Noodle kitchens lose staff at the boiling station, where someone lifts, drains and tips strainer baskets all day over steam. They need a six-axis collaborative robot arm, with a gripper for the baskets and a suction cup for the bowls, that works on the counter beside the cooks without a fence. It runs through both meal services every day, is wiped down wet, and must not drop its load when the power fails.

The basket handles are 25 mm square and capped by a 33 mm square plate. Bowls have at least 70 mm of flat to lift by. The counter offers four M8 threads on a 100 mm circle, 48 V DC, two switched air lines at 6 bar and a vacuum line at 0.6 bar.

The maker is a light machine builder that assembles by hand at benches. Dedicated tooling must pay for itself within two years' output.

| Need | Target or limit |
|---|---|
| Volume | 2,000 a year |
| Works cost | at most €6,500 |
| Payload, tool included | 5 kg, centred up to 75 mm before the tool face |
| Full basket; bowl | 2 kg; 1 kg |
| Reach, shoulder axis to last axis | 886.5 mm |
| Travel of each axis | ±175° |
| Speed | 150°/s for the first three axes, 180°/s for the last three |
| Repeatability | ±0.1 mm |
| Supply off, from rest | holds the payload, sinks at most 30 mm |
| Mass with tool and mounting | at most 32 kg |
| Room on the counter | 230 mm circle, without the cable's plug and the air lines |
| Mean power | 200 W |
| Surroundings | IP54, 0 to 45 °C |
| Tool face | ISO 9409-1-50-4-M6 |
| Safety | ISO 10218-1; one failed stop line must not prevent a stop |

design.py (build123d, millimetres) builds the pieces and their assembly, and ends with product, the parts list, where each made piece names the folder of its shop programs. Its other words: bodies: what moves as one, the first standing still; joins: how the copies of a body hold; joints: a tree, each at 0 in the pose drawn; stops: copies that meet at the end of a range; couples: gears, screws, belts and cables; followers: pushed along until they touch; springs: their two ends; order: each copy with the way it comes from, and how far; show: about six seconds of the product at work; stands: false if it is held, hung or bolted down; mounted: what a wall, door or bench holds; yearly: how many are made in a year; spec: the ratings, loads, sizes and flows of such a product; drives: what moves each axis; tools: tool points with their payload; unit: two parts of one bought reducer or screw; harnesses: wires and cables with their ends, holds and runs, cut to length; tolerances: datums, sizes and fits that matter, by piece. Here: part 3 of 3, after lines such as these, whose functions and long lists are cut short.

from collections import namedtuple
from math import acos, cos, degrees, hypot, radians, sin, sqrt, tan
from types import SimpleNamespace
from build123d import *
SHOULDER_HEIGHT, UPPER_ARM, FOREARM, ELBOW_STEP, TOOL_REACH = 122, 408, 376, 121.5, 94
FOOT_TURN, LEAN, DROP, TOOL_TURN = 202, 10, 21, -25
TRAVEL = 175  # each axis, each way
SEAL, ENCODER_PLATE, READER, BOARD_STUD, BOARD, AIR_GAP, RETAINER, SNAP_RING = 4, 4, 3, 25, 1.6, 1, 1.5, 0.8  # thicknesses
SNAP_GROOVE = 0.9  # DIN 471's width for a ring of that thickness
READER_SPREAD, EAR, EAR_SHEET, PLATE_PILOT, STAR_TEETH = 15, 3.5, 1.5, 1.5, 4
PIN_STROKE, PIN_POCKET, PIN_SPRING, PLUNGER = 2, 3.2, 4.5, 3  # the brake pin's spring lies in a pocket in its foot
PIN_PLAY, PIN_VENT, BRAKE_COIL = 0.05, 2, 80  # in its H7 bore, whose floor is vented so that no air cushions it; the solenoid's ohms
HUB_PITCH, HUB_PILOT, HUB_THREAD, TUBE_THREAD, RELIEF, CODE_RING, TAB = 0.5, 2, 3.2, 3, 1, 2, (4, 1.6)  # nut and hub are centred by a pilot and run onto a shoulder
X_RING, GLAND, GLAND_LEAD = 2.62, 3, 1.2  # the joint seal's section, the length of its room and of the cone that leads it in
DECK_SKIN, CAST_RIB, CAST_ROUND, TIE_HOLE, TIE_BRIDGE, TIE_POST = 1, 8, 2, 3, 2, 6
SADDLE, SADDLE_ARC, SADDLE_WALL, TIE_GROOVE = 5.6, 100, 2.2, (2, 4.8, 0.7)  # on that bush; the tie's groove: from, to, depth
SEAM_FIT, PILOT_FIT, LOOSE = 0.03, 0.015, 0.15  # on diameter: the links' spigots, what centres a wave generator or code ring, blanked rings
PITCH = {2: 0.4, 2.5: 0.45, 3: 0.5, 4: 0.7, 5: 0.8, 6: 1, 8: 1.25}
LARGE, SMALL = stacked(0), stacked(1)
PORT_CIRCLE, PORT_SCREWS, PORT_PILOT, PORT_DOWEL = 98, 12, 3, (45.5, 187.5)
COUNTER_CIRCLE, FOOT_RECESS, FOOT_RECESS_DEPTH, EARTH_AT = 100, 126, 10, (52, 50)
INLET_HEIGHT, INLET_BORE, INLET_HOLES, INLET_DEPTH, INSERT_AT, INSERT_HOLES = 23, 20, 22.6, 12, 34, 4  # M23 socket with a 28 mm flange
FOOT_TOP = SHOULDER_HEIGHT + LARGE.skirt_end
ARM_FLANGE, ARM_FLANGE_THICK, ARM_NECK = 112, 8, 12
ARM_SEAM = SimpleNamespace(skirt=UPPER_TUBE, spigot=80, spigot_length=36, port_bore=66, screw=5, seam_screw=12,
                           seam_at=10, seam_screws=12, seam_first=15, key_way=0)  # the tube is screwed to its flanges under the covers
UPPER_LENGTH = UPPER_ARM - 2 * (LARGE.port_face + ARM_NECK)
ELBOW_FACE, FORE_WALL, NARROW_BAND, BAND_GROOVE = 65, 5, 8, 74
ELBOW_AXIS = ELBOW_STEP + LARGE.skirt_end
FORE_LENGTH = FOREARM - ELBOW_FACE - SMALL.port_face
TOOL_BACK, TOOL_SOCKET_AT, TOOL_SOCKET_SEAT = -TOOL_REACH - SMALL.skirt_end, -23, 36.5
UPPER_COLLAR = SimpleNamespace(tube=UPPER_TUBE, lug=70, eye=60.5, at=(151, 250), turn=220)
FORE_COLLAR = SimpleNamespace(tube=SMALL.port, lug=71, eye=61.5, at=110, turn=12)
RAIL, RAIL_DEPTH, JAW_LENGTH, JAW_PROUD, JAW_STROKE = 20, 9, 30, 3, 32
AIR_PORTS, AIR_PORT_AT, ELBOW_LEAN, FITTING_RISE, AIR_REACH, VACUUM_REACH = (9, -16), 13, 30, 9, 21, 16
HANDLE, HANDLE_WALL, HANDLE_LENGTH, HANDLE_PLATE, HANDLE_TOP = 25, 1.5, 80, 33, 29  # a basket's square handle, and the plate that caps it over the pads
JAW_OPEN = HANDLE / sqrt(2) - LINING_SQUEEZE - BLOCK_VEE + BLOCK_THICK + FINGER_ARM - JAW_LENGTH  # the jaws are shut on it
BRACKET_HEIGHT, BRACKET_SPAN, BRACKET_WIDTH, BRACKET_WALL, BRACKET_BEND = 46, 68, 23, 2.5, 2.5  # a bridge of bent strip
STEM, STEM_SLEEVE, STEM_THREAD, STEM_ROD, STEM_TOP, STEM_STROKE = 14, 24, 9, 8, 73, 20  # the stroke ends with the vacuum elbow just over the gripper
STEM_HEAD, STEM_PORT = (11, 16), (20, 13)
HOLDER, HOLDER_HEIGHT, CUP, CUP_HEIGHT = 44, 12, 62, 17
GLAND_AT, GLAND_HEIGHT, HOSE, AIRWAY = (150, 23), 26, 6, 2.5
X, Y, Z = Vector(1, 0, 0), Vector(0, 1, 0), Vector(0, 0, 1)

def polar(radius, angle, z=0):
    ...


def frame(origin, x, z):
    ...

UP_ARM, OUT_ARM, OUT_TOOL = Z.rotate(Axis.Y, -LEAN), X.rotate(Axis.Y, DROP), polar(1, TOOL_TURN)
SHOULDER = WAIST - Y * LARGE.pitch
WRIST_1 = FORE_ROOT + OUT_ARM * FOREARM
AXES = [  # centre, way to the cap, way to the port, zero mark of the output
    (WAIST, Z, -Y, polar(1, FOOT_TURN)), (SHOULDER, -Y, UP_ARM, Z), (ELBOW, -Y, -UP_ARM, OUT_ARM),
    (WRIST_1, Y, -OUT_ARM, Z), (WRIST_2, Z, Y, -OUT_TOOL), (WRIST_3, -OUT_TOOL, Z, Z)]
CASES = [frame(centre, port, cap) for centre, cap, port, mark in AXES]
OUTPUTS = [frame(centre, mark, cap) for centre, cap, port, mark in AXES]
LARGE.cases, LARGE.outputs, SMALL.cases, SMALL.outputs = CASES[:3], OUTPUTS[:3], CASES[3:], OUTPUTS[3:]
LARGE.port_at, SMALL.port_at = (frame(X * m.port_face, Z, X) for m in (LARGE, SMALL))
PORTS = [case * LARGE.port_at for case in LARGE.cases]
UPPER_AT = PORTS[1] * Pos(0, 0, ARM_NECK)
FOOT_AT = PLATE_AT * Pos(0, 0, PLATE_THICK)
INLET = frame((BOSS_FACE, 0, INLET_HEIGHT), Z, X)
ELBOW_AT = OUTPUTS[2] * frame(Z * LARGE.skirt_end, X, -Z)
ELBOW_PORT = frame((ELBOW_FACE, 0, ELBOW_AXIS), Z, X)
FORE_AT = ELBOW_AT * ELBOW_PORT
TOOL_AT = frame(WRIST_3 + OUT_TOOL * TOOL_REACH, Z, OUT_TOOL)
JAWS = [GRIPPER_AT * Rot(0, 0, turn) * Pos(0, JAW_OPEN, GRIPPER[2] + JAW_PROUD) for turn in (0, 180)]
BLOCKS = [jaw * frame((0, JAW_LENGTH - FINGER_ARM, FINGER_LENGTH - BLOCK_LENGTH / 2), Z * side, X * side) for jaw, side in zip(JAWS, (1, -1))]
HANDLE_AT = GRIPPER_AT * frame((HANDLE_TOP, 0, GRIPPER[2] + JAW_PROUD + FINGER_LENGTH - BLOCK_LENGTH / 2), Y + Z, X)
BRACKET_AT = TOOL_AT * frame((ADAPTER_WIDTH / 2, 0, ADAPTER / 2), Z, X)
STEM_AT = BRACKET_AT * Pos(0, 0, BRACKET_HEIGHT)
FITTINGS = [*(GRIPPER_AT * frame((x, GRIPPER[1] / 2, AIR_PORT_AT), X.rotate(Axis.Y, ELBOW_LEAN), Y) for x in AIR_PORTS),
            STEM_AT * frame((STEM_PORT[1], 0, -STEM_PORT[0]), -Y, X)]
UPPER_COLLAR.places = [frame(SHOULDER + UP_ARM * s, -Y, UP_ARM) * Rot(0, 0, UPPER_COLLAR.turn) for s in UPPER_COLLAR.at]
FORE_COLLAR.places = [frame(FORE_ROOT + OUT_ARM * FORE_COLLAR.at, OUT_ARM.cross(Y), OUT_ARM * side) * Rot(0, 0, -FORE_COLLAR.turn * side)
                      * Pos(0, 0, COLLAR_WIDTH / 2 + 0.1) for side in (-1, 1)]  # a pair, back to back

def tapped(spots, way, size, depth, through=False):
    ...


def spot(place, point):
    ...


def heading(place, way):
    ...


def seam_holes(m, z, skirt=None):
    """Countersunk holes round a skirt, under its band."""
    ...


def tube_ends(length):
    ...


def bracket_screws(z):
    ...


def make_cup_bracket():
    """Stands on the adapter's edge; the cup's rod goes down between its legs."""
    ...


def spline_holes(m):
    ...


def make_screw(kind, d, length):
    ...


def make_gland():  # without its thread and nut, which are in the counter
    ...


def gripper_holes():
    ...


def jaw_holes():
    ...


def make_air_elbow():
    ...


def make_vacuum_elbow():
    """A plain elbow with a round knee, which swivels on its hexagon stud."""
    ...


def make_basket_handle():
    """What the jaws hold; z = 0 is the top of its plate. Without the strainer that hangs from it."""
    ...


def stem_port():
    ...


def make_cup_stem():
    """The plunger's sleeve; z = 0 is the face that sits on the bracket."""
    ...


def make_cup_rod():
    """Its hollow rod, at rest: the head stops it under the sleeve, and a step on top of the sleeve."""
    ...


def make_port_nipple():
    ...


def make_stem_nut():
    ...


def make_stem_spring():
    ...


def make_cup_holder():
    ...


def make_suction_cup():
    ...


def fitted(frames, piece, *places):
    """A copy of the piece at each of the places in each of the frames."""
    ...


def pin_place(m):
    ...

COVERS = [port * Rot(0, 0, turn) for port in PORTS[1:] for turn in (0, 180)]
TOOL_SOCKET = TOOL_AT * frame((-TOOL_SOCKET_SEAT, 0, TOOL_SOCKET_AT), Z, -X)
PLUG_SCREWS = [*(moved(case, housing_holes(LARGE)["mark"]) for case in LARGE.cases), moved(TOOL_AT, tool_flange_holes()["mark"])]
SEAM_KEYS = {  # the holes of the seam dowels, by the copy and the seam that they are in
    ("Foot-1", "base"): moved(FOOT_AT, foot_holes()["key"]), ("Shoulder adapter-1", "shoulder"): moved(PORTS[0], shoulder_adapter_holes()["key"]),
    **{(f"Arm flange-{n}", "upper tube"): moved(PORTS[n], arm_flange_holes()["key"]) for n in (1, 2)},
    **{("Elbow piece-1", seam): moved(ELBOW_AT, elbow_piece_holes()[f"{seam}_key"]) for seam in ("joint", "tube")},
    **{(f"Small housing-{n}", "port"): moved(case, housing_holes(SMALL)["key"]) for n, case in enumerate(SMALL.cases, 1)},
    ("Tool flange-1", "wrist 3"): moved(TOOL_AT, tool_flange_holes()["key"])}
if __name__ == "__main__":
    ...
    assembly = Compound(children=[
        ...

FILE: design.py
        HANDLE_AT * make_basket_handle(),  # Basket handle-1
        BRACKET_AT * make_cup_bracket(),  # Cup bracket-1
        *fitted([BRACKET_AT], make_screw("pan", 4, 10), *bracket_screws(BRACKET_WALL)),  # Bracket screw
        STEM_AT * make_cup_stem(),  # Cup stem-1
        STEM_AT * make_cup_rod(),  # Cup rod-1
        STEM_AT * Pos(0, 0, -BRACKET_WALL - 4) * make_stem_nut(),  # Stem nut-1
        STEM_AT * Pos(0, 0, STEM_SLEEVE) * make_stem_spring(),  # Stem spring-1
        STEM_AT * Pos(0, 0, STEM_TOP) * make_cup_holder(),  # Cup holder-1
        STEM_AT * Pos(0, 0, STEM_TOP + HOLDER_HEIGHT) * make_suction_cup(),  # Suction cup-1
        STEM_AT * frame((5, 0, -STEM_PORT[0]), Z, X) * make_port_nipple(),  # Port nipple-1
        *fitted(FITTINGS[:2], make_air_elbow()),  # Air elbow
        FITTINGS[2] * make_vacuum_elbow(),  # Vacuum elbow-1
        Pos(*GLAND_AT) * make_gland(),  # Hose gland-1
    ])


# ---- Product
JOINTS = ["base", "shoulder", "elbow", "wrist 1", "wrist 2", "wrist 3"]
LINKS = ["foot", "turret", "upper arm", "forearm", "first wrist", "second wrist", "tool"]
SIZES = [LARGE] * 3 + [SMALL] * 3
POSE = [90 - FOOT_TURN, -LEAN, 90 + DROP + LEAN, 90 - DROP, 90 + TOOL_TURN, 0]  # from the upright arm
CASE_LINK, OUTPUT_LINK = [1, 2, 2, 3, 4, 5], [0, 1, 3, 4, 5, 6]  # the links that carry each module's housing and its output
WAYS = [Z, Y, Y, Y, Z, OUT_TOOL]
PINS = [case * pin_place(m) for case, m in zip(CASES, SIZES)]
WHITE, BLUE, GREY, PALE = "#f1eee8 paint", "#8fc1dc plastic", "#77746e rubber", "#f0ead8 plastic"


def some(name, count, first=1):
    return [f"{name}-{n}" for n in range(first, first + count)]


def of(k, *names):
    """The copies of these pieces in the module of axis k, counted from 0."""
    m = SIZES[k]
    counts = {"reducer screw": m.gear_screws, "cam screw": m.cam_screws, "output screw": m.output_screws, "seam screw": m.seam_screws,
              "retainer screw": m.retainer_screws, "clutch washer": 2, "reader screw": 4, "plate screw": 4,
              **dict.fromkeys(("board stud", "cap stud", "cap screw"), m.studs)}
    return [copy for name in names for copy in some(f"{m.name} {name}", counts.get(name, 1), k % 3 * counts.get(name, 1) + 1)]


def made(name, material, finish, **more):
    return {name: {"folder": name.lower().replace(" ", "_"), "material": material, "finish": finish, **more}}


def bought(what, material, finish, grams, **more):
    return {"bought": what, "material": material, "finish": finish, "grams": grams, **more}


def female(*rows):
    return [{"male": False, "d": row.tap, "pitch": round(row.tap - row.d, 2), "from": p, "to": p + w * row.tap_depth}
            for row in rows for p, w in zip(row.spots, row.ways)]


def thread(outside, d, pitch, start, end):
    return {"male": outside, "d": d, "pitch": pitch, "from": [0, 0, start], "to": [0, 0, end]}


def male(d, pitch, length):
    return [thread(True, d, pitch, 0, -length)]

def module_pieces(m):
    pick = lambda large, small: large if m is LARGE else small
    reducer = f"strain wave reducer size {pick(25, 14)}, ratio {m.ratio - 1}, heavy duty, hollow, with crossed roller bearing"
    motor = pick("frameless servo motor 85 mm, 48 V 570 W, 1.8 N m, 4.5 N m peak", "frameless servo motor 55 mm, 48 V 105 W, 0.33 N m, 0.8 N m peak")
    front, rear, tube = (f"deep groove ball bearing {name}, {bore} x {outside} x {width}" for name, (bore, outside, width)
                         in ((pick("6709 C3", "6705 C3"), m.front_bearing), (pick("6708 C3", "6704 C3"), m.rear_bearing),  # C3 on the pressed seats
                             (pick("6705", "6701"), m.tube_bearing)))
    speed, angle = f"incremental ring encoder {m.code_ring} mm, 131072 counts, 5 V", f"absolute ring encoder {m.code_ring} mm, 20 bit, 5 V supply, SPI at 3.3 V"
    # 0.6 A gives 1030 or 830 ampere-turns across the stroke. At 85 C and 45 V the pull is still 2.7 or 1.7 N, against 1.4 or 0.9 N of spring;
    # pulled in and kept at 1.2 W, it holds 4.7 or 3 N cold and 3.5 or 2.2 N with the coil at 120 C, against 2.5 or 1.6.
    brake = f"push solenoid {m.solenoid} mm, {BRAKE_COIL} ohm, 1.2 W holding, {PIN_STROKE} mm stroke, {pick(4.7, 3)} N at pull-in on 48 V for 0.1 s"
    seal = bought(f"shaft seal G{m.front_bearing[0]}x{m.front_bearing[1]}x{SEAL}", "rubber NBR", "black rubber", pick(4, 2))
    wavy = lambda sheet, waves, free, force: f"gap type, {sheet} thick, {waves} waves, free height {free}, {force} N"
    stud = lambda length: bought(f"hexagon standoff M{m.screw} x {length}, male and female", "brass C360", "brass", round(length * pick(0.33, 0.17), 1),
                                 threads=male(m.screw, PITCH[m.screw], 6) + female(tapped([Z * length], -Z, m.screw, 7.5)))
    units = {
        "flexspline": bought(reducer, "alloy steel 42CrMo4", "steel", pick(140, 50)),
        "cross roller bearing": bought(reducer, "bearing steel 100Cr6", "steel", pick(480, 160)),
        "circular spline": bought(reducer, "bearing steel 100Cr6", "steel", pick(620, 160), threads=female(spline_holes(m))),
        "wave generator": bought(reducer, "bearing steel 100Cr6", "steel", pick(200, 45)),
        "stator": bought(motor, "electrical steel M270-35A", "copper", pick(560, 140)),
        "magnet rotor": bought(motor, "steel C45", "blackened steel", pick(125, 32)),
        "front bearing inner": bought(front, "bearing steel 100Cr6", "steel", pick(11, 3)),
        "front bearing outer": bought(front, "bearing steel 100Cr6", "steel", pick(15, 4)),
        "rear bearing inner": bought(rear, "bearing steel 100Cr6", "steel", pick(10, 2.5)),
        "rear bearing outer": bought(rear, "bearing steel 100Cr6", "steel", pick(13, 3.5)),
        "tube bearing inner": bought(tube, "bearing steel 100Cr6", "steel", pick(3, 1.3)),
        "tube bearing outer": bought(tube, "bearing steel 100Cr6", "steel", pick(4, 1.8)),
        "snap ring": bought(f"snap ring without lugs for a {m.front_bearing[0]} mm shaft, {SNAP_RING} thick", "spring steel", "blackened steel", pick(2, 0.9), flexible=True),
        "preload washer": bought(f"wave spring washer for a {m.rear_bearing[1]} mm bore, " + wavy(*m.preload_wave, *pick((2.6, 35), (2.3, 17))),
                                 "spring steel", "blackened steel", pick(0.9, 0.3), flexible=True),
        "clutch spring": bought(f"wave spring washer {m.shim} x {m.star_seat + 0.5}, " + wavy(*m.clutch_wave, *pick((3, 130), (2.1, 50))),
                                "spring steel", "blackened steel", pick(2, 0.5), flexible=True),
        "clutch shim": bought(f"shim ring DIN 988 {m.star_seat} x {m.shim}, 0.1 to 0.5 thick as the slip torque asks", "spring steel", "steel", pick(1.5, 0.5)),
        "motor seal": seal, "output seal": seal,
        "joint seal": bought(f"X-ring AS568-{pick(156, 147)}, {X_RING} section, with food-grade grease", "rubber NBR", "black rubber", pick(2.3, 1.4)),
        "motor encoder ring": bought(speed, "stainless steel 430", "blackened steel", pick(9, 5)),
        "motor encoder reader": bought(speed, "FR4", "green plastic", pick(4, 2)),
        "output encoder ring": bought(angle, "stainless steel 430", "blackened steel", pick(9, 5)),
        "output encoder reader": bought(angle, "FR4", "green plastic", pick(4, 2)),
        "brake solenoid": bought(brake, "mild steel S235", "zinc steel", pick(14, 8)),
        "brake plunger": bought(brake, "mild steel S235", "steel", 1.2),
        "brake spring": bought("compression spring " + pick("0.3 x 3 x 9, 0.56 N/mm", "0.25 x 3 x 9, 0.35 N/mm"), "spring steel", "steel", pick(0.04, 0.03)),
        "tie post": bought(f"snap-in cable tie post for a {TIE_HOLE} mm hole", "PA6", "white plastic", 0.1),
        "board stud": stud(BOARD_STUD), "cap stud": stud(m.top_stud),
        "reducer screw": {"bought": f"ISO4762 M{m.screw}x{m.gear_screw} 12.9, thread lock"},
        "output screw": {"bought": f"ISO4762 M{m.screw}x{m.output_screw} 12.9, thread lock"},
        "cam screw": {"bought": f"ISO4762 M{m.cam_thread}x{m.cam_screw} 12.9, thread lock"},
        "seam screw": {"bought": f"ISO10642 M{m.screw}x{m.seam_screw} 10.9, thread lock", "finish": "zinc steel"},
        "retainer screw": {"bought": "ISO10642 M2x6 10.9, thread lock"},
        "reader screw": {"bought": "ISO4762 M2x6 thread lock"}, "plate screw": {"bought": "ISO4762 M2x8 thread lock"},
        "cap screw": {"bought": f"ISO7045 M{m.screw}x{m.cap_screw} sealing, with O-ring under the head and nylon patch", "finish": "stainless steel"},
    }
    pieces = {f"{m.name} {name}": unit for name, unit in units.items()}
    for name, material, finish in (
            ("housing", "aluminium A356", WHITE), ("output flange", "aluminium 6061-T6", "aluminium"), ("cable tube", "aluminium 6061-T6", "aluminium"),
            ("rotor shaft", "alloy steel 42CrMo4", "steel"), ("clutch nut", "alloy steel 42CrMo4", "blackened steel"), ("bearing carrier", "aluminium 6061-T6", "aluminium"),
            ("brake star", "spring steel", "blackened steel"), ("clutch washer", "phosphor bronze", "bronze"), ("brake pin", "alloy steel 42CrMo4", "steel"),
            ("bearing retainer", "steel DC01", "zinc steel"), ("encoder plate", "aluminium 6061-T6", "aluminium"),
            ("encoder hub", "aluminium 6061-T6", "aluminium"), ("drive board", "FR4", "green plastic"), ("wire clip", "PA6", "white plastic"),
            ("gap ring", "acetal (POM)", "black plastic"), ("seam band", "rubber NBR", GREY), ("cap gasket", "foam", "#e6e4dd rubber"), ("cap", "PC-ABS", BLUE)):
        pieces |= made(f"{m.name} {name}", material, finish)
    pieces[f"{m.name} rotor shaft"]["threads"] = [thread(True, m.hub_seat, HUB_PITCH, m.nut_at + RELIEF, m.shaft_end)]
    pieces[f"{m.name} clutch nut"]["threads"] = [thread(False, m.hub_seat, HUB_PITCH, m.nut_at, m.shaft_end)]
    for name, outside in (("cable tube", True), ("encoder hub", False)):
        pieces[f"{m.name} {name}"]["threads"] = [thread(outside, m.tube_thread, HUB_PITCH, m.tube_top - TUBE_THREAD, m.tube_top)]
    return pieces


def band(d, z, size, place=Location()):
    return {"at": spot(place, (0, d / 2, z)), "size": size}


def spigot_band(m, z, place=Location()):
    return band(m.spigot - SEAM_FIT, z, "js7", place)


def module_tolerances(m):
    """The seats that keep the wave generator and the code rings on the reducer's axis, the joint seal's bore and track, the brake pin's fit,
    and the faces that set the gaps of the two wave washers and the snap ring's room."""
    bore = lambda d, z, size="H6": {"at": Vector(d / 2, 0, z), "size": size, "position": 0.025 if size == "H6" else 0.04}
    pilot = lambda d, z: band(d, z, "js6") | {"position": 0.03}
    level = lambda d, z, place=0.05: {"at": Vector(0, d / 2, z), "place": place}
    held = lambda face, *features: {"general": "ISO 2768-mK", "datums": [Vector(face[0] / 2, 0, face[1]), features[0]["at"]], "features": list(features)}
    sealed, pin = m.gland_floor - GLAND / 2, {"at": polar(m.pin_radius, m.brake_way, m.deck - 2), "d": m.pin, "size": "H7", "position": 0.1, "ra": 0.8}
    return {f"{m.name} housing": held((m.gear - 2, m.shoulder), bore(m.gear, m.gear_back), bore(m.stator, m.stack_end - 2, "H7"),
                                      bore(m.rear_bearing[1], m.rear_end - 1), bore(m.well, m.guard_top - 1),
                                      bore(m.skirt, sealed, "H7") | {"ra": 1.6}, level(m.skirt - 1, m.gland_floor), pin, level(m.rear_bearing[1] - 2, m.rear_floor),
                                      *[spigot_band(m, 1, m.port_at)] * (m is SMALL)),
            f"{m.name} bearing carrier": held((m.gear - 3, m.shoulder), pilot(m.gear - PILOT_FIT, m.gear_back + 1), bore(m.front_bearing[1], m.front_at + 1),
                                              level(m.front_bearing[1] - 1, m.front_at, 0.03)),
            f"{m.name} output flange": held((m.spline - 1, m.gear_face), bore(m.spline, m.gear_face + 1), bore(m.tube_end, m.boss_face + 2, "H7"),
                                            band(m.spigot, m.skirt_end + 1, "H7"),
                                            band(m.track, sealed, "h7") | {"position": 0.03, "ra": 0.4}),
            f"{m.name} encoder plate": held((m.guard - 2, PLATE_PILOT), pilot(m.well - PILOT_FIT, 1), bore(m.tube_bearing[1], 2)),
            f"{m.name} brake pin": {"features": [band(m.pin - PIN_PLAY, 2, "h7") | {"ra": 0.4}]},
            f"{m.name} clutch nut": held((m.shim - 2, m.nut_face), band(m.star_seat, m.nut_face + 1, "H7"), level(m.star_seat - 0.5, m.nut_at, 0.03)),
            f"{m.name} rotor shaft": held((m.magnet_seat + 0.5, m.carrier_end), band(m.star_seat - PILOT_FIT, m.nut_face + 1, "js7"),
                                          level(m.rear_bearing[0] + 1.5, m.rear_at), level(m.star_seat + 0.7, m.clutch_at, 0.03),
                                          level(m.star_seat - 0.5, m.nut_at, 0.03), level(m.snap_ring[0] + 0.4, m.front_at - SNAP_GROOVE))}


LINK_TOLERANCES = {name: {"features": bands} for name, bands in {  # the seams' spigots and sockets
    "Foot": [spigot_band(LARGE, FOOT_TOP + 1)], "Shoulder adapter": [spigot_band(LARGE, 1)], "Arm flange": [spigot_band(ARM_SEAM, ARM_NECK + 1)],
    "Elbow piece": [spigot_band(LARGE, -1), spigot_band(SMALL, 1, ELBOW_PORT)], "Tool flange": [spigot_band(SMALL, TOOL_BACK - 1)],
    "Upper tube": [band(ARM_SEAM.spigot, 1, "H7", end) for end in tube_ends(UPPER_LENGTH)],
    "Forearm tube": [band(SMALL.spigot, 1, "H7", end) for end in tube_ends(FORE_LENGTH)]}.items()}


IN_CASE = ("housing", "preload washer", "stator", "front bearing outer", "rear bearing outer", "bearing carrier", "bearing retainer", "retainer screw",
           "motor seal", "flexspline", "cross roller bearing", "reducer screw", "joint seal", "gap ring", "encoder plate", "tube bearing outer",
           "motor encoder reader", "output encoder reader", "reader screw", "brake solenoid", "brake spring", "plate screw", "board stud",
           "drive board", "tie post", "cap stud", "wire clip", "cap gasket", "cap", "cap screw")
ON_ROTOR = ("rotor shaft", "magnet rotor", "front bearing inner", "snap ring", "rear bearing inner", "wave generator", "cam screw", "brake star",
            "clutch washer", "clutch shim", "clutch spring", "clutch nut", "motor encoder ring")
ON_OUTPUT = ("circular spline", "output flange", "cable tube", "output seal", "output screw", "seam screw", "seam band", "tube bearing inner",
             "encoder hub", "output encoder ring")
# Clutch nut and encoder hub have thread lock, and the reducer's faces and the seams have liquid sealant; neither is listed as a join
MODULE_JOINS = [("stator", "housing", "glue"), ("magnet rotor", "rotor shaft", "glue"), ("front bearing inner", "rotor shaft", "press"),
                ("snap ring", "rotor shaft", "snap"), ("rear bearing inner", "rotor shaft", "press"), ("motor seal", "bearing carrier", "press"),
                ("output seal", "output flange", "press"), ("cable tube", "output flange", "press"), ("motor encoder ring", "clutch nut", "glue"),
                ("output encoder ring", "encoder hub", "glue"), ("wire clip", "drive board", "snap"), ("tie post", "drive board", "snap"),
                ("seam band", "output flange", "press"), ("cap gasket", "housing", "glue")]
LINK_PIECES = [
    ["Seam dowel-1"],
    ["Seam dowel-2", "Port dowel-1", "Port plug screw-1", "Shoulder adapter-1", *some("Shoulder screw", PORT_SCREWS)],
    [*some("Seam dowel", 2, 3), *some("Port dowel", 2, 2), *some("Port plug screw", 2, 2), *some("Arm flange", 2), "Upper tube-1",
     *some("Arm screw", 2 * PORT_SCREWS), *some("Upper tube screw", 2 * ARM_SEAM.seam_screws),
     *some("Flange cover", 4), *some("Cover screw", 16), *some("Upper collar", 2), *some("Upper collar strap", 2), *some("Collar screw", 4)],
    [*some("Seam dowel", 3, 5), "Elbow piece-1", "Forearm tube-1", *some("Forearm screw", 2 * SMALL.seam_screws), *some("Forearm band", 2),
     *some("Forearm collar", 2), *some("Forearm collar strap", 2), *some("Collar screw", 4, 5)],
    ["Seam dowel-8"], ["Seam dowel-9"],
    ["Seam dowel-10", "Tube bush-1", "Tool flange-1", "Tool board-1", *some("Tool board screw", 3), "Tool socket-1", "Tool dowel-1", "Gripper adapter-1",
     *some("Tool screw", 4), "Gripper body-1", *some("Gripper screw", 4), "Cup bracket-1", *some("Bracket screw", 2), "Cup stem-1", "Stem nut-1",
     "Stem spring-1", *some("Air elbow", 2), "Port plug screw-4", "Basket handle-1"]]
CUP_PIECES = ["Cup rod-1", "Cup holder-1", "Suction cup-1", "Port nipple-1", "Vacuum elbow-1"]
JAW_PIECES = [[jaw, f"Finger-{n}", f"Finger block-{n}", f"Finger pad-{n}", *some("Finger screw", 4, 4 * n - 3)]
              for n, jaw in ((1, "Gripper jaw-1"), (2, "Gripper counter jaw-1"))]


def put(copies, way=None, travel=25):
    return {"put": [copies] if isinstance(copies, str) else copies} | ({"from": way, "travel": travel} if way else {})


def aside(name, steps, way, travel):
    return [{"group": name, "steps": steps}, put("@" + name, way, travel)]


def radial(copies, place, row):
    return [put(copy, -heading(place, way), 15) for copy, way in zip(copies, row.ways)]


def dowels(copy):
    """The seam dowels of a copy."""
    return [put(f"Seam dowel-{n}", -key.ways[0], 10) for n, ((owner, _), key) in enumerate(SEAM_KEYS.items(), 1) if owner == copy]


def module_steps(k):
    """A joint module is built on the bench: motor and reducer from the mouth, then brake, encoders and board from the rim.
    The rotor goes in with its carrier, which centres it before the magnets reach the stator."""
    name, back, (lower_washer, upper_washer) = JOINTS[k], AXES[k][1], of(k, "clutch washer")
    front = -back
    return [
        put(of(k, "housing")), *dowels(*of(k, "housing")), put(of(k, "preload washer"), front, 100), put(of(k, "stator"), front, 100),
        *aside(f"{name} rotor", [
            put(of(k, "rotor shaft")), put(of(k, "magnet rotor"), back, 50), put(of(k, "rear bearing inner", "rear bearing outer"), back, 30),
            *aside(f"{name} carrier", [put(of(k, "bearing carrier")), put(of(k, "front bearing inner", "front bearing outer"), back),
                                       put(of(k, "bearing retainer"), back), put(of(k, "retainer screw"), back)], front, 45),
            put(of(k, "snap ring"), front, 35), put(of(k, "motor seal"), front, 35)], front, 110),
        put(of(k, "flexspline", "cross roller bearing", "circular spline", "wave generator"), front, 50),
        put(of(k, "reducer screw", "cam screw"), front, 60),
        *aside(f"{name} output", [put(of(k, "output flange")), *(put(copy, back) for copy in of(k, "output seal", "gap ring", "joint seal", "cable tube"))], front, 125),
        put(of(k, "output screw"), front, 35),
        *(put(copy, back, 45) for copy in (*of(k, "brake spring", "brake pin"), lower_washer, *of(k, "brake star"), upper_washer, *of(k, "clutch spring", "clutch shim"))),
        *aside(f"{name} nut", [put(of(k, "clutch nut")), put(of(k, "motor encoder ring"), back)], back, 45),
        *aside(f"{name} encoder plate", [put(of(k, "encoder plate")), put(of(k, "output encoder reader"), back), put(of(k, "reader screw")[2:], back),
                                         put(of(k, "motor encoder reader"), front), put(of(k, "reader screw")[:2], front)], back, 40),
        put(of(k, "brake solenoid", "brake plunger"), back, 40), put(of(k, "plate screw"), back, 40), put(of(k, "tube bearing inner", "tube bearing outer"), back),
        *aside(f"{name} hub", [put(of(k, "encoder hub")), put(of(k, "output encoder ring"), back)], back, 25),
        put(of(k, "cap gasket"), back, 45), put(of(k, "board stud"), back, 45), put(of(k, "drive board"), back), put(of(k, "tie post", "cap stud"), back)]


def mounted(k):
    """The module's output goes over the spigot of the link before it."""
    return [*aside(f"{JOINTS[k]} module", module_steps(k), AXES[k][1], 30), *seam_steps(k)]


def seam_steps(k):
    return [*radial(of(k, "seam screw"), OUTPUTS[k], seam_holes(SIZES[k], 0)), {"put": of(k, "seam band"), "in_place": "opened"}]


def flange_steps(n):
    """An arm flange is bolted to its module before the tube goes on, while a straight driver reaches the screws."""
    out = heading(PORTS[n], Z)
    return [put(f"Port dowel-{n + 1}", out), put(f"Arm flange-{n}", out), put(some("Arm screw", PORT_SCREWS, (n - 1) * PORT_SCREWS + 1), out, 60),
            *dowels(f"Arm flange-{n}")]


def tube_screws(name, place, m, end):
    return radial(some(name, m.seam_screws, end * m.seam_screws + 1), place, seam_holes(m, 0))


def collar_steps(name, c, first_screw):
    return [step for n, way in enumerate(heading(place, X) for place in c.places) for step in (
        put(f"{name}-{n + 1}", way, 60), put(f"{name} strap-{n + 1}", -way, 40), put(some("Collar screw", 2, first_screw + 2 * n), -way, 45))]


SIDE = heading(TOOL_AT, Y)
ORDER = [
    put("Mounting plate-1"), put(some("Foot dowel", 2), Z),
    *aside("foot", [put("Foot-1"), *dowels("Foot-1"), *aside("inlet lead", [put("Base socket-1")], AXES[0][3], 25),
                    put(some("Socket screw", 4), AXES[0][3]), put("Inlet insert-1", -AXES[0][3], 20), put("Earth screw-1", -Z)], Z, 30),
    put(some("Foot bolt", 4), Z, 40),
    *mounted(0), put("Port dowel-1", -Y), put("Shoulder adapter-1", -Y), put(some("Shoulder screw", PORT_SCREWS), -Y), *dowels("Shoulder adapter-1"),
    *mounted(1), *flange_steps(1), put("Upper tube-1", UP_ARM, 45), *tube_screws("Upper tube screw", UPPER_AT, ARM_SEAM, 0),
    *aside("elbow module", [*module_steps(2), *flange_steps(2)], UP_ARM, 45), *tube_screws("Upper tube screw", UPPER_AT, ARM_SEAM, 1),
    *aside("forearm", [put("Elbow piece-1"), *dowels("Elbow piece-1"), put("Forearm tube-1", OUT_ARM, 40),
                       *tube_screws("Forearm screw", FORE_AT, SMALL, 0)], Y, 25), *seam_steps(2),
    *aside("wrist 1 module", module_steps(3), OUT_ARM, 20), *tube_screws("Forearm screw", FORE_AT, SMALL, 1),
    {"put": some("Forearm band", 2), "in_place": "opened"},
    *aside("wrist 2 module", module_steps(4), -Y, 20), *seam_steps(3),
    *aside("wrist 3 module", [*module_steps(5), put("Tube bush-1", OUT_TOOL)], -Z, 20), *seam_steps(4),
    *aside("tool flange", [put("Tool flange-1"), *dowels("Tool flange-1"), put("Tool board-1", -OUT_TOOL, 40), put(some("Tool board screw", 3), -OUT_TOOL, 40),
                           put("Tool socket-1", -Z)], OUT_TOOL, 20), *seam_steps(5),
    *(put(of(k, piece), AXES[k][1], 45) for k in range(6) for piece in ("wire clip", "cap", "cap screw")),
    *(put(f"Port plug screw-{n}", -row.ways[0]) for n, row in enumerate(PLUG_SCREWS, 1)),
    *({"put": [f"Flange cover-{n + 1}"], "path": [heading(place, Z) * 15, heading(place, Y) * 65]} for n, place in enumerate(COVERS)),
    *({"put": some("Cover screw", 4, 4 * n + 1), "path": [heading(place, Z) * 30, heading(place, Y) * 65]} for n, place in enumerate(COVERS)),
    put("Tool dowel-1", OUT_TOOL), put("Gripper adapter-1", OUT_TOOL), put(some("Tool screw", 4), OUT_TOOL),
    put(["Gripper body-1", "Gripper jaw-1", "Gripper counter jaw-1"], OUT_TOOL), put(some("Gripper screw", 4), -OUT_TOOL),
    put(some("Finger", 2), OUT_TOOL), put(some("Finger screw", 2) + some("Finger screw", 2, 5), OUT_TOOL, 70),
    *(step for n in (1, 2) for step in aside(f"padded block {n}", [put(f"Finger block-{n}"), put(f"Finger pad-{n}", heading(BLOCKS[n - 1], Z), 40)], OUT_TOOL, 55)),
    put(some("Finger screw", 2, 3), SIDE), put(some("Finger screw", 2, 7), -SIDE),
    put("Cup bracket-1", Z), put(some("Bracket screw", 2), Z, 50),
    put(["Cup stem-1", "Cup rod-1", "Stem spring-1", "Cup holder-1"], Z, 30),
    {"put": ["Stem nut-1"], "path": [Z * -25, OUT_TOOL * 30]}, put("Suction cup-1", Z), put("Port nipple-1", OUT_TOOL),
    put(some("Air elbow", 2), SIDE), put("Vacuum elbow-1", OUT_TOOL),
    *collar_steps("Upper collar", UPPER_COLLAR, 1), *collar_steps("Forearm collar", FORE_COLLAR, 5), put("Hose gland-1", Z),
    put("Basket handle-1", Z, HANDLE_LENGTH)]

# ---- Wiring
# +48V comes by the base socket from the cabinet's supply, which is limited to 18 A (4.2 A in the mean); the controller shares that out.
# It goes from board to board through the hollow shafts (Bus 1 to 7), on three wires and contacts a pole: AWG20 on Nano-Fit (18 A) as far as
# the elbow, and behind the 8 A fuse at the elbow's J7 AWG22 and 24 on JST PHD (9 A); the wrists at their rating (2.1 A each) and the tool take 6.8 A.
# The stop has two channels, each from a safety relay of its own in the cabinet. STO_1 (fused with 0.5 A) enables the gate drivers and the
# brake switches; STO_2 (1 A, slow) is the only supply of the gate drivers and the solenoids. Either alone takes the torque off and lets the springs
# lift the pins, whatever the rail or the firmware do. Each board reads both lines, and one that stays high after a stop bars the next start.
# A stop button has the drives brake the arm into the cabinet's resistor; after 0.4 s both relays open. Earth goes from the socket to a screw in the foot.
# Each drive board makes +5V (0.5 A) and +3V3 (0.3 A). Its bridge drives the motor on J3 (large 10.6 A, 15 A peak, on MR30; small 2.2 A, 4 A peak,
# on two contacts a phase), and the controller reads the motor's encoder on J5 and the output's on J6. Q7 pulls the solenoid on J4 in with 0.6 A for 0.1 s,
# one axis after the other, and then chops it to 1.2 W: the duty follows the board's readings of STO_2 and of its heat, from 0.21 cold to 0.27 hot
# on 45 V. With the gate drivers STO_2 carries 0.27 A, and 0.85 A at a pull-in.
# The tool board makes +24V (0.8 A) for the tool socket and ends the CAN pair. The air's valves and the ejector are in the counter.
# The bus is eight fine-stranded wires and a twisted pair for CAN, laid without twist at the middle of each axis's travel.
# Bus 1 and the earth wire are soldered to the base socket on the bench; their plug and lug pass the foot's bore, and come out by it again.
BUS = (*("+48V", "GND") * 3, "STO_2", "STO_1", "CANH", "CANL")
WRIST_RAIL = "+48V_WRIST"
CAN_PAIRS = [{"kind": f"2x{core} twisted pair PTFE robot cable, 12 mm lay, no jacket", "d": d} for core, d in [(0.13, 1.5)] * 4 + [(0.08, 1.3)] * 3]
BUS_COLOURS = (*("red", "black") * 3, "brown", "blue", "yellow", "green")
BUS_LENGTHS, EARTH_LENGTH = (202, 198, 382, 554, 157, 157, 110), 92
BUS_AMPS, BUS_GAUGES = (18, 18, 17.4, 6.8, 4.7, 2.6, 0.5), [(20, 26)] * 3 + [(22, 24)] + [(24, 26)] * 3
MOTOR_PINS = dict(Large="W V U", Small="W W V V - - U U")
BusEnd = namedtuple("BusEnd", "ends holds tail way")  # tail: the run from the plug to the hold; way: the points beyond it
SIGNAL_COLOURS = ("red", "black", "white", "green", "yellow", "blue", "brown", "grey")


def run(place, *steps):
    return [spot(place, step) if isinstance(step, (Vector, tuple)) else step for step in steps]


def socket(k, ref, **more):
    return {"board": of(k, "drive board")[0], "ref": ref, **more}


def board_step(k):
    return of(k, "tie post")[0]


def under_cap(m):
    return m.cap_top - m.cap_wall - 2.5


def unit_leads(k):
    """Motor, brake and encoders come with their leads, which rise through the notches to their sockets."""
    m, case = SIZES[k], CASES[k]
    pick = lambda large, small: large if m is LARGE else small
    units = (("stator", "J3", m.motor_way, m.sleeve_radius, m.sleeve_top, MOTOR_PINS[m.name], pick("AWG16", "AWG26"), pick(10.6, 1.1)),
             ("brake solenoid", "J4", m.brake_way, m.pin_radius + m.solenoid / 2, m.plate_top + 3.2, "STO_2 BRAKE", "AWG28", 0.12),
             ("motor encoder reader", "J5", m.speed_way, m.reader[1], m.plate_at - READER / 2, "+5V GND ENC_A ENC_B ENC_Z", "AWG30", 0.05),
             ("output encoder reader", "J6", m.angle_way, m.reader[1], m.plate_top + READER / 2 + 0.5, "+5V GND SCK MISO MOSI ABS_CS", "AWG30", 0.13))
    for unit, ref, way, radius, z, nets, size, amps in units:
        motor, (socket_radius, socket_way) = ref == "J3", m.sockets[ref]
        notch, over = m.disc / 2 - pick(3, 1.7) + 1.2 * (not motor), under_cap(m) - (0 if motor else pick(7.5, 2))
        pins = [(pin, net) for pin, net in enumerate(nets.split(), 1) if net != "-"]
        loop = [polar((notch + socket_radius) / 2, (way + socket_way) / 2, over)]
        if motor and m is LARGE:  # its plug lies flat
            loop = [polar(notch - 1, way - 10, m.board_top + 11), polar(notch - 5, way - 25, m.board_top + 7)]
        yield {"name": f"{JOINTS[k].capitalize()} {unit} leads", "after": of(k, unit)[0] if ref == "J5" else board_step(k),
               "ends": {"unit": {"on": of(k, unit)[0], "by": "lead", "at": spot(case, polar(radius, way, z)),
                                 "out": heading(case, Z if motor else polar(1, way)), "row": heading(case, polar(1, way - 90))},
                        "plug": socket(k, ref, fitted_in_place=motor, after=board_step(k))},
               "runs": [{"via": run(case, "unit", m.free[ref], *[polar(notch - pick(4, 2), way, m.plate_top + 1)] * (z < m.plate_at),
                                    polar(notch, way, m.board_top + 1), *loop, "plug")}],
               "wires": [[net, f"unit.{n + 1}", f"plug.{pin}", f"{size} PTFE {SIGNAL_COLOURS[n]}", amps] for n, (pin, net) in enumerate(pins)]}


def by_shaft(k, end):
    """From a board over to the clip on the axis, and down the cable tube, where the wires twist. The plugs pass the large tubes;
    a wrist's section belongs to its module, and gets this housing on the bench."""
    m, case, ref = SIZES[k], CASES[k], "J7" if k == 2 else "J2"
    holds = {"clip": {"tie": of(k, "wire clip")[0], "at": spot(case, Z * (m.board_top + sum(TIE_GROOVE[:2]) / 2)), "along": AXES[k][1], "after": of(k, "wire clip")[0]}}
    tail = run(case, end, m.free[ref], polar(m.sockets[ref][0] / 2, m.sockets[ref][1], under_cap(m)), "clip")
    plug = socket(k, ref, fitted_in_place=m is SMALL, keyed="J1 and J2 have the same nets")
    return BusEnd({end: plug}, holds, tail, run(case, Z * m.gear_back, Z * (m.boss_face + m.tube_grip)))


def by_port(k, end):
    """From a board's J1 down through its notch, and out by the side port; the plug passes both, so a module comes off by unplugging it."""
    m, case, hold = SIZES[k], CASES[k], f"{end} tie"
    x, step = m.disc / 2 - m.bus_notch + 2.5, {"after": f"@{JOINTS[k]} module"} if end == "out" else {}
    return BusEnd({end: socket(k, "J1", keyed="J1 and J2 have the same nets", **step)},
                  {hold: {"tie": of(k, "tie post")[0], "at": spot(case, (x, 0, m.board_top + TIE_POST / 2)), "along": AXES[k][1], **step}},
                  run(case, end, m.free["J1"], ((x + m.sockets["J1"][0]) / 2, 0, under_cap(m)), hold),
                  run(case, (x, 0, m.board_at - 4), (m.cavity / 2 - 3, 0, m.deck + 7), (m.port_face, 0, m.port_bore / 4)))


def bus_sections():
    inlet, inward, stub = spot(FOOT_AT * INLET, -Z * INLET_DEPTH), -AXES[0][3], INSERT_AT - INLET_DEPTH
    base = BusEnd({"in": {"on": "Base socket-1", "by": "solder", "at": inlet + Z * INSERT_HOLES, "out": inward, "row": heading(FOOT_AT, Y), "pitch": 1.6}},
                  {"insert": {"by": "Inlet insert-1", "at": inlet + inward * stub + Z * INSERT_HOLES, "along": inward, "after": "Inlet insert-1"}},
                  ["in", stub - 1, "insert"], run(FOOT_AT, (12, 0, INLET_HEIGHT + 6)))
    tool = BusEnd({"out": {"board": "Tool board-1", "ref": "J1"}},
                  {"bush": {"by": "Tube bush-1", "at": spot(CASES[5], Z * (SMALL.boss_face - 1)), "along": OUT_TOOL}},
                  run(TOOL_AT, "out", 48, (7, -6, -32), (15, 0, -32), (7, 6, -32), "bush"), [])
    forearm = [*run(ELBOW_AT, (10, 0, ELBOW_AXIS - 12), (ELBOW_FACE, 0, ELBOW_AXIS)), WRIST_1 - OUT_ARM * 80]
    sections = [(base, [], by_shaft(0, "out"), "Base socket-1"), (by_port(0, "in"), [], by_shaft(1, "out"), "Shoulder adapter-1"),
                (by_port(1, "in"), [SHOULDER + UP_ARM * UPPER_ARM / 2], by_port(2, "out"), "Arm flange-1"),
                (by_shaft(2, "in"), forearm, by_port(3, "out"), "@forearm"), (by_shaft(3, "in"), [], by_port(4, "out"), board_step(3)),
                (by_shaft(4, "in"), [], by_port(5, "out"), board_step(4)), (by_shaft(5, "in"), [], tool, board_step(5))]
    for n, (near, between, far, after) in enumerate(sections):
        power, signal = (f"AWG{gauge} PTFE flex" for gauge in BUS_GAUGES[n])
        link = {"via": [near.tail[-1], BUS_LENGTHS[n], *near.way, *between, *far.way[::-1], far.tail[-1]], "cover": "braid"}
        lines = [(str(pin), net, colour) for pin, (net, colour) in enumerate(zip(BUS, BUS_COLOURS), 1)]
        loads = [(power, BUS_AMPS[n] / 3)] * 6 + [(signal, 0.85), (signal, 0.01)]
        yield {"name": f"Bus {n + 1}", "after": after, "ends": near.ends | far.ends, "holds": near.holds | far.holds, "runs": [near.tail, link, far.tail[::-1]],
               "wires": [[f"{WRIST_RAIL}>{net}" if (n, net) == (3, "+48V") else net, f"in.{pin}", f"out.{pin}", f"{size} {colour}", amps]
                         for (pin, net, colour), (size, amps) in zip(lines, loads)],
               "cables": [CAN_PAIRS[n] | {"from": "in", "to": "out", "cores": [[net, pin, pin, colour, 0.05] for pin, net, colour in lines[len(loads):]]}]}
    yield {"name": "Earth", "after": "Base socket-1",
           "ends": {"in": {"on": "Base socket-1", "by": "solder", "at": inlet - Z * INSERT_HOLES, "out": -AXES[0][3]},
                    "screw": {"on": "Earth screw-1", "by": "ring M4", "at": spot(FOOT_AT, polar(*EARTH_AT, FOOT_RECESS_DEPTH)),
                              "out": heading(FOOT_AT, polar(-1, EARTH_AT[1])), "row": -Z, "after": "Earth screw-1"}},
           "runs": [run(FOOT_AT, "in", EARTH_LENGTH, (30, 0, INLET_HEIGHT - 5), (14, 14, 12), "screw")], "wires": [["PE", "in.1", "screw.1", "AWG16 green-yellow"]]}


TOOL_LEADS = {
    "name": "Tool socket leads", "after": "Tool socket-1",
    "ends": {"unit": {"on": "Tool socket-1", "by": "lead", "at": spot(TOOL_SOCKET, Z * -8), "out": Z, "row": SIDE, "pitch": 0.75},
             "plug": {"board": "Tool board-1", "ref": "J2", "fitted_in_place": True}},
    "runs": [run(TOOL_AT, "unit", 25, (-22, 0, TOOL_SOCKET_AT - 5), (-17, 0, TOOL_SOCKET_AT - 9), "plug")],
    "wires": [[net, f"unit.{pin}", f"plug.{pin}", f"AWG30 PTFE {colour}", 0.8 if pin < 3 else 0.1]
              for pin, (net, colour) in enumerate(zip("GND +24V IO1 IO2 IO3 IO4 AI1 AI2".split(), ("black", "red", *SIGNAL_COLOURS[2:])), 1)]}

EYES = [spot(place, X * c.eye) for c in (UPPER_COLLAR, FORE_COLLAR) for place in c.places]
AIR_LINES = dict(open=("Air elbow-1", AIR_REACH), close=("Air elbow-2", AIR_REACH), vacuum=("Vacuum elbow-1", VACUUM_REACH))
# The hoses hang in three loops, long enough for the whole travel of base, elbow and wrists 1 and 3; the work keeps to the middle of it.
# On this counter the elbow would touch at -90 and 110 degrees of the shoulder from this pose, so the cell's safety limits are -85 and 105;
# with this tool on, they also keep wrist 2 between -175 and 50, where cup and hoses clear the forearm and wrist 1.
HOSES = {
    "name": "Air hoses",
    "ends": {"valves": {"by": "open", "at": [*GLAND_AT, 1], "out": Z},
             **{line: {"on": elbow, "by": "fitting", "at": spot(place, (reach, 0, FITTING_RISE)), "out": heading(place, X)}
                for (line, (elbow, reach)), place in zip(AIR_LINES.items(), FITTINGS)}},
    "holds": {"gland": {"by": "Hose gland-1", "at": [*GLAND_AT, GLAND_HEIGHT - 6], "along": Z},
              "low": {"by": "Upper collar-1", "at": EYES[0], "along": UP_ARM}, "high": {"by": "Upper collar-2", "at": EYES[1], "along": UP_ARM},
              "fore": {"by": "Forearm collar-1", "at": EYES[2], "along": OUT_ARM},
              "fork": {"tie": "Cup bracket-1", "at": spot(TOOL_AT, (66, BRACKET_SPAN / 2 + 7.5, -9)), "along": heading(TOOL_AT, (-1, 0.1, 0.35))}},  # relieves the fittings
    "runs": [["valves", GLAND_HEIGHT - 7, "gland"],
             {"via": ["gland", 620, [149, 10, 55], [133, -25, 58], [104, -65, 50], [63, -110, 36], [21, -140, 30], [-22, -155, 44], [-60, -150, 91], [-76, -125, 160], "low",
                      99.5, "high", 390, [-88, -65, 440], [-88, 10, 476], [-76, 48, 535], [-40, 30, 575], [-2, 0, 568], "fore",
                      585, EYES[3], [78, 12, 540], [84, 50, 532], [108, 78, 526], [146, 72, 536], [168, 30, 555], [186, -28, 560], [214, -84, 530], [258, -138, 474],
                      [312, -180, 412], "fork"],
              "cover": "white ties"},
             ["fork", 70, "open"], ["fork", 87, "close"], ["fork", 66, "vacuum"]],
    "cables": [{"kind": "white PU hose 6x4", "d": HOSE, "from": "valves", "to": line} for line in AIR_LINES]}

AIR_GRIPPER = "pneumatic gripper cylinder, two pistons of 16 mm bore, rack and pinion, 64 mm stroke, 90 N at 5 bar"
SPRUNG_STEM = "spring plunger for suction cups M14x1, 20 mm stroke, 10 to 32 N, free length 58"

product = {
    "name": "Six-axis collaborative robot arm, 5 kg, with pneumatic gripper",
    "yearly": 2000,
    "pieces": {
        **made("Mounting plate", "stainless steel 304", "stainless steel"), **made("Foot", "aluminium A356", WHITE),
        **module_pieces(LARGE), **module_pieces(SMALL),
        **made("Shoulder adapter", "aluminium 6061-T6", "aluminium"), **made("Arm flange", "aluminium 6061-T6", "aluminium"),
        **made("Upper tube", "aluminium 6061-T6", WHITE), **made("Flange cover", "PC-ABS", "#f1eee8 plastic"),
        **made("Elbow piece", "aluminium A356", WHITE), **made("Forearm tube", "aluminium 6061-T6", WHITE), **made("Forearm band", "rubber NBR", GREY),
        **made("Tool flange", "aluminium 6061-T6", "aluminium"), **made("Tool board", "FR4", "green plastic"),
        **made("Upper collar", "acetal (POM)", PALE), **made("Upper collar strap", "acetal (POM)", PALE),
        **made("Forearm collar", "acetal (POM)", PALE), **made("Forearm collar strap", "acetal (POM)", PALE),
        **made("Gripper adapter", "aluminium 6061-T6", "aluminium"), **made("Finger", "aluminium 6061-T6", "aluminium"),
        **made("Finger block", "aluminium 6061-T6", "aluminium"), **made("Finger pad", "silicone", "#eeb79c rubber"),
        **made("Cup bracket", "stainless steel 304", "stainless steel"),
        "Foot dowel": {"bought": "ISO2338 6x16"}, "Port dowel": {"bought": "ISO2338 3x8"}, "Tool dowel": {"bought": "ISO2338 6x12"},
        "Seam dowel": {"bought": "ISO2338 3x6"},
        **{name: {"bought": screw, "finish": "stainless steel"} for name, screw in (  # these are washed down with the kitchen
            ("Foot bolt", "ISO4762 M8x25 A4-80, thread lock"), ("Socket screw", "ISO4762 M3x8 A2, thread lock"), ("Port plug screw", "ISO7045 M3x4 A2, thread lock"),
            ("Cover screw", "ISO4762 M2.5x8 A2, nylon patch"), ("Collar screw", "TAPPING 2.9x16"), ("Tool screw", "ISO4762 M6x14 A2, thread lock"),
            ("Gripper screw", "ISO4762 M5x16 A2, thread lock"), ("Finger screw", "ISO4762 M4x12 A2, thread lock"), ("Bracket screw", "ISO7045 M4x10 A2, thread lock"))},
        "Upper tube screw": {"bought": "ISO10642 M5x12 10.9, thread lock", "finish": "zinc steel"},
        "Shoulder screw": {"bought": "ISO4762 M4x12 12.9, thread lock"}, "Arm screw": {"bought": "ISO4762 M4x16 10.9, thread lock", "finish": "zinc steel"},
        "Forearm screw": {"bought": "ISO10642 M3x8 10.9, thread lock", "finish": "zinc steel"}, "Tool board screw": {"bought": "ISO4762 M2.5x6 thread lock"},
        "Earth screw": {"bought": "ISO4762 M4x8 serrated under the head", "finish": "zinc steel"},
        "Base socket": bought("M23 flange socket with its O-ring, 12 poles, 8 A, IP67", "brass C360", "nickel", 60),
        "Inlet insert": bought("slit sealing insert of a cable gland, 20 mm, two holes", "rubber NBR", "black rubber", 3),
        "Tube bush": bought("slit cable bush for an 8 mm bore", "rubber NBR", "black rubber", 0.4),
        "Tool socket": bought("M8 panel socket, 8 poles, with leads and dust cap", "brass C360", "nickel", 10, threads=male(8, 1, 8)),
        "Gripper body": bought(AIR_GRIPPER, "aluminium 6061-T6", "aluminium", 540, threads=female(*gripper_holes())),
        **dict.fromkeys(("Gripper jaw", "Gripper counter jaw"), bought(AIR_GRIPPER, "stainless steel 420", "steel", 55, threads=female(jaw_holes()))),
        "Air elbow": bought("push-in elbow M5 for 6 mm tube", "PBT-GF30", "#e4e0d6 plastic", 6, threads=male(5, 0.8, 4)),
        "Vacuum elbow": bought("push-in swivel elbow M5 for 6 mm tube, vacuum rated", "PBT-GF30", "#e4e0d6 plastic", 4, threads=male(5, 0.8, 4)),
        "Basket handle": bought("handle of a noodle strainer, 25 mm square, with its top plate", "stainless steel 304", "stainless steel", 98, prop=True),
        "Cup stem": bought(SPRUNG_STEM, "stainless steel 303", "stainless steel", 32, threads=male(STEM, 1, STEM_THREAD)),
        "Cup rod": bought(SPRUNG_STEM, "stainless steel 303", "stainless steel", 42, threads=female(stem_port())),
        "Stem spring": bought(SPRUNG_STEM, "stainless spring steel 301", "stainless steel", 4),
        "Cup holder": bought(SPRUNG_STEM, "aluminium 6061-T6", "aluminium", 55),
        "Stem nut": bought("thin nut M14x1", "stainless steel 303", "stainless steel", 5, threads=[thread(False, STEM, 1, 0, 4)]),
        "Port nipple": bought("extension nipple M5", "brass C360", "nickel", 2, threads=male(5, 0.8, 4) + female(tapped([Z * (STEM_PORT[1] - 5)], -Z, 5, 5.5))),
        "Suction cup": bought("suction cup 60 mm with snap-on bead, food grade", "silicone", "#efece4 rubber", 18),

        "Hose gland": bought("cable gland M20, in the counter", "PA6", "black plastic", 12),
    },
    "bodies": {
        **{link: LINK_PIECES[k] + [copy for j in range(6) for copy in of(j, *IN_CASE * (CASE_LINK[j] == k), *ON_OUTPUT * (OUTPUT_LINK[j] == k))]
           for k, link in enumerate(LINKS)},
        **{f"{joint} rotor": of(k, *ON_ROTOR) for k, joint in enumerate(JOINTS)},
        **{f"{joint} {piece}": of(k, piece) for k, joint in enumerate(JOINTS) for piece in ("brake plunger", "brake pin")},
        "near jaw": JAW_PIECES[0], "far jaw": JAW_PIECES[1], "cup": CUP_PIECES},
    "joins": [
        *([*of(k, a, b), how] for k in range(6) for a, b, how in MODULE_JOINS),
        *([dowel, "Mounting plate-1", "press"] for dowel in some("Foot dowel", 2)), ["Tool dowel-1", "Tool flange-1", "press"],
        ["Inlet insert-1", "Foot-1", "press"], ["Tube bush-1", "Small cable tube-3", "press"],
        *([f"Port dowel-{n}", f"Large housing-{n}", "press"] for n in (1, 2, 3)),
        *([f"Seam dowel-{n}", owner, "press"] for n, (owner, _) in enumerate(SEAM_KEYS, 1)), ["Forearm tube-1", "Elbow piece-1", "glue"],
        *([half, "Upper tube-1", "clamp"] for half in some("Upper collar strap", 2)),
        *([strap, "Forearm tube-1", "clamp"] for strap in some("Forearm collar strap", 2)),
        *([band, "Forearm tube-1", "press"] for band in some("Forearm band", 2)),
        *([f"Finger pad-{n}", f"Finger block-{n}", "overmould"] for n in (1, 2)), ["Suction cup-1", "Cup holder-1", "snap"]],
    # The ranges are the bare arm's, set in the controller with no hard stops; it also keeps the links from meeting each other.
    "joints": [
        *({"name": joint, "type": "hinge", "on": LINKS[k], "moves": LINKS[k + 1], "at": AXES[k][0], "axis": WAYS[k],
           "range": [-TRAVEL - POSE[k], TRAVEL - POSE[k]]} for k, joint in enumerate(JOINTS)),
        *({"name": f"{joint} rotor", "type": "hinge", "on": LINKS[CASE_LINK[k]], "moves": f"{joint} rotor", "at": AXES[k][0], "axis": WAYS[k]}
          for k, joint in enumerate(JOINTS)),
        *({"name": f"{joint} {name}", "type": "slide", "on": LINKS[CASE_LINK[k]], "moves": f"{joint} {body}", "at": PINS[k].position,
           "axis": AXES[k][1], "range": [0, PIN_STROKE]} for k, joint in enumerate(JOINTS) for name, body in (("brake", "brake plunger"), ("pin", "brake pin"))),
        *({"name": name, "type": "slide", "on": "tool", "moves": body, "at": jaw.position, "axis": heading(jaw, Y),
           "range": [-JAW_OPEN, JAW_STROKE - JAW_OPEN]} for name, body, jaw in zip(("grip", "far grip"), ("near jaw", "far jaw"), JAWS)),
        {"name": "cup", "type": "slide", "on": "tool", "moves": "cup", "at": STEM_AT.position, "axis": heading(STEM_AT, -Z), "range": [0, STEM_STROKE]}],
    "stops": [{"joint": "cup", "at": end, "between": ["Cup rod-1", "Cup stem-1"]} for end in (0, STEM_STROKE)],
    "followers": [{"joint": f"{joint} pin", "between": of(k, "brake pin", "brake plunger"), "toward": 1} for k, joint in enumerate(JOINTS)],
    # The flexspline is held and the circular spline is the output, so the ratio is one more than the catalogue's.
    "couples": [
        *({"follows": f"{joint} rotor", "drive": joint, "ratio": SIZES[k].ratio * (1 if CASE_LINK[k] == k else -1),
           "between": of(k, "wave generator", "circular spline"), "unit": True} for k, joint in enumerate(JOINTS)),
        {"follows": "far grip", "drive": "grip", "ratio": 1, "between": ["Gripper counter jaw-1", "Gripper jaw-1"], "unit": True}],
    "springs": [*({"copy": of(k, "brake spring")[0], "from": [LINKS[CASE_LINK[k]], PINS[k].position],
                   "to": [f"{joint} brake pin", spot(PINS[k], Z * PIN_SPRING)]} for k, joint in enumerate(JOINTS)),
                {"copy": "Stem spring-1", "from": ["tool", spot(STEM_AT, Z * STEM_SLEEVE)], "to": ["cup", spot(STEM_AT, Z * STEM_TOP)]}],
    # Rated is the reducers' highest average torque. Less the drag of the two shaft seals, the gear's loss and the joint seal's drag, the motors give
    # (1.8 - 0.24) x 121 x 0.75 - 3 = 139 and (0.33 - 0.074) x 101 x 0.65 - 1.2 = 15.6 N m; the peaks take 2.55 and 0.6 N m of them.
    # The gripper's force is that of both jaws, 90 N each.
    "drives": [
        *({"joint": joint, "by": of(k, "stator", "magnet rotor"), "brake": True,
           **({"rated": 133, "peak": 207, "speed": 150} if k < 3 else {"rated": 13, "peak": 34, "speed": 180})} for k, joint in enumerate(JOINTS)),
        {"joint": "grip", "by": ["Gripper body-1", "Gripper jaw-1"], "rated": 180, "peak": 200, "speed": 100}],
    "tools": [{"on": "Tool flange-1", "at": TOOL_AT.position, "payload_kg": 5}],
    "harnesses": [*(leads for k in range(6) for leads in unit_leads(k)), *bus_sections(), TOOL_LEADS, HOSES],
    "tolerances": module_tolerances(LARGE) | module_tolerances(SMALL) | LINK_TOLERANCES,
    "order": ORDER,
    "show": [
        {"move": {"grip": 20}, "seconds": 0.6}, {"move": {"grip": 0}, "seconds": 0.6},
        {"move": {"shoulder": 5, "elbow": -40, "wrist 1": 35}, "seconds": 1},
        {"move": {"base": -45, "shoulder": 25, "elbow": -45, "wrist 1": 20, "wrist 2": -35}, "seconds": 1.3},
        {"move": {"wrist 3": -120}, "seconds": 1.1}, {"move": {"wrist 3": 0}, "seconds": 1.1},
        {"move": {"base": 0, "shoulder": 0, "elbow": 0, "wrist 1": 0, "wrist 2": 0}, "seconds": 1.4}],
    "stands": False,
    "mounted": ["Mounting plate-1", "Hose gland-1"],
    # 24 kg of arm, 2 kg of mounting plate, 1.6 kg of gripper, cup and collars
    "spec": {"grams": 27600, "volts": 48, "watts": 200, "ip": 54, "celsius": [0, 45], "mates": [["Tool flange-1", "PCD 50"]],
             "loads": [{"in": "Gripper body-1", "bar": 6}],
             "flows": [{"of": "air", "bar": 0.6, "in": spot(STEM_AT, Z * (STEM_TOP + HOLDER_HEIGHT)), "out": spot(FITTINGS[2], (8, 0, FITTING_RISE)), "bore": 2}]},  # 0.6 bar of vacuum
}
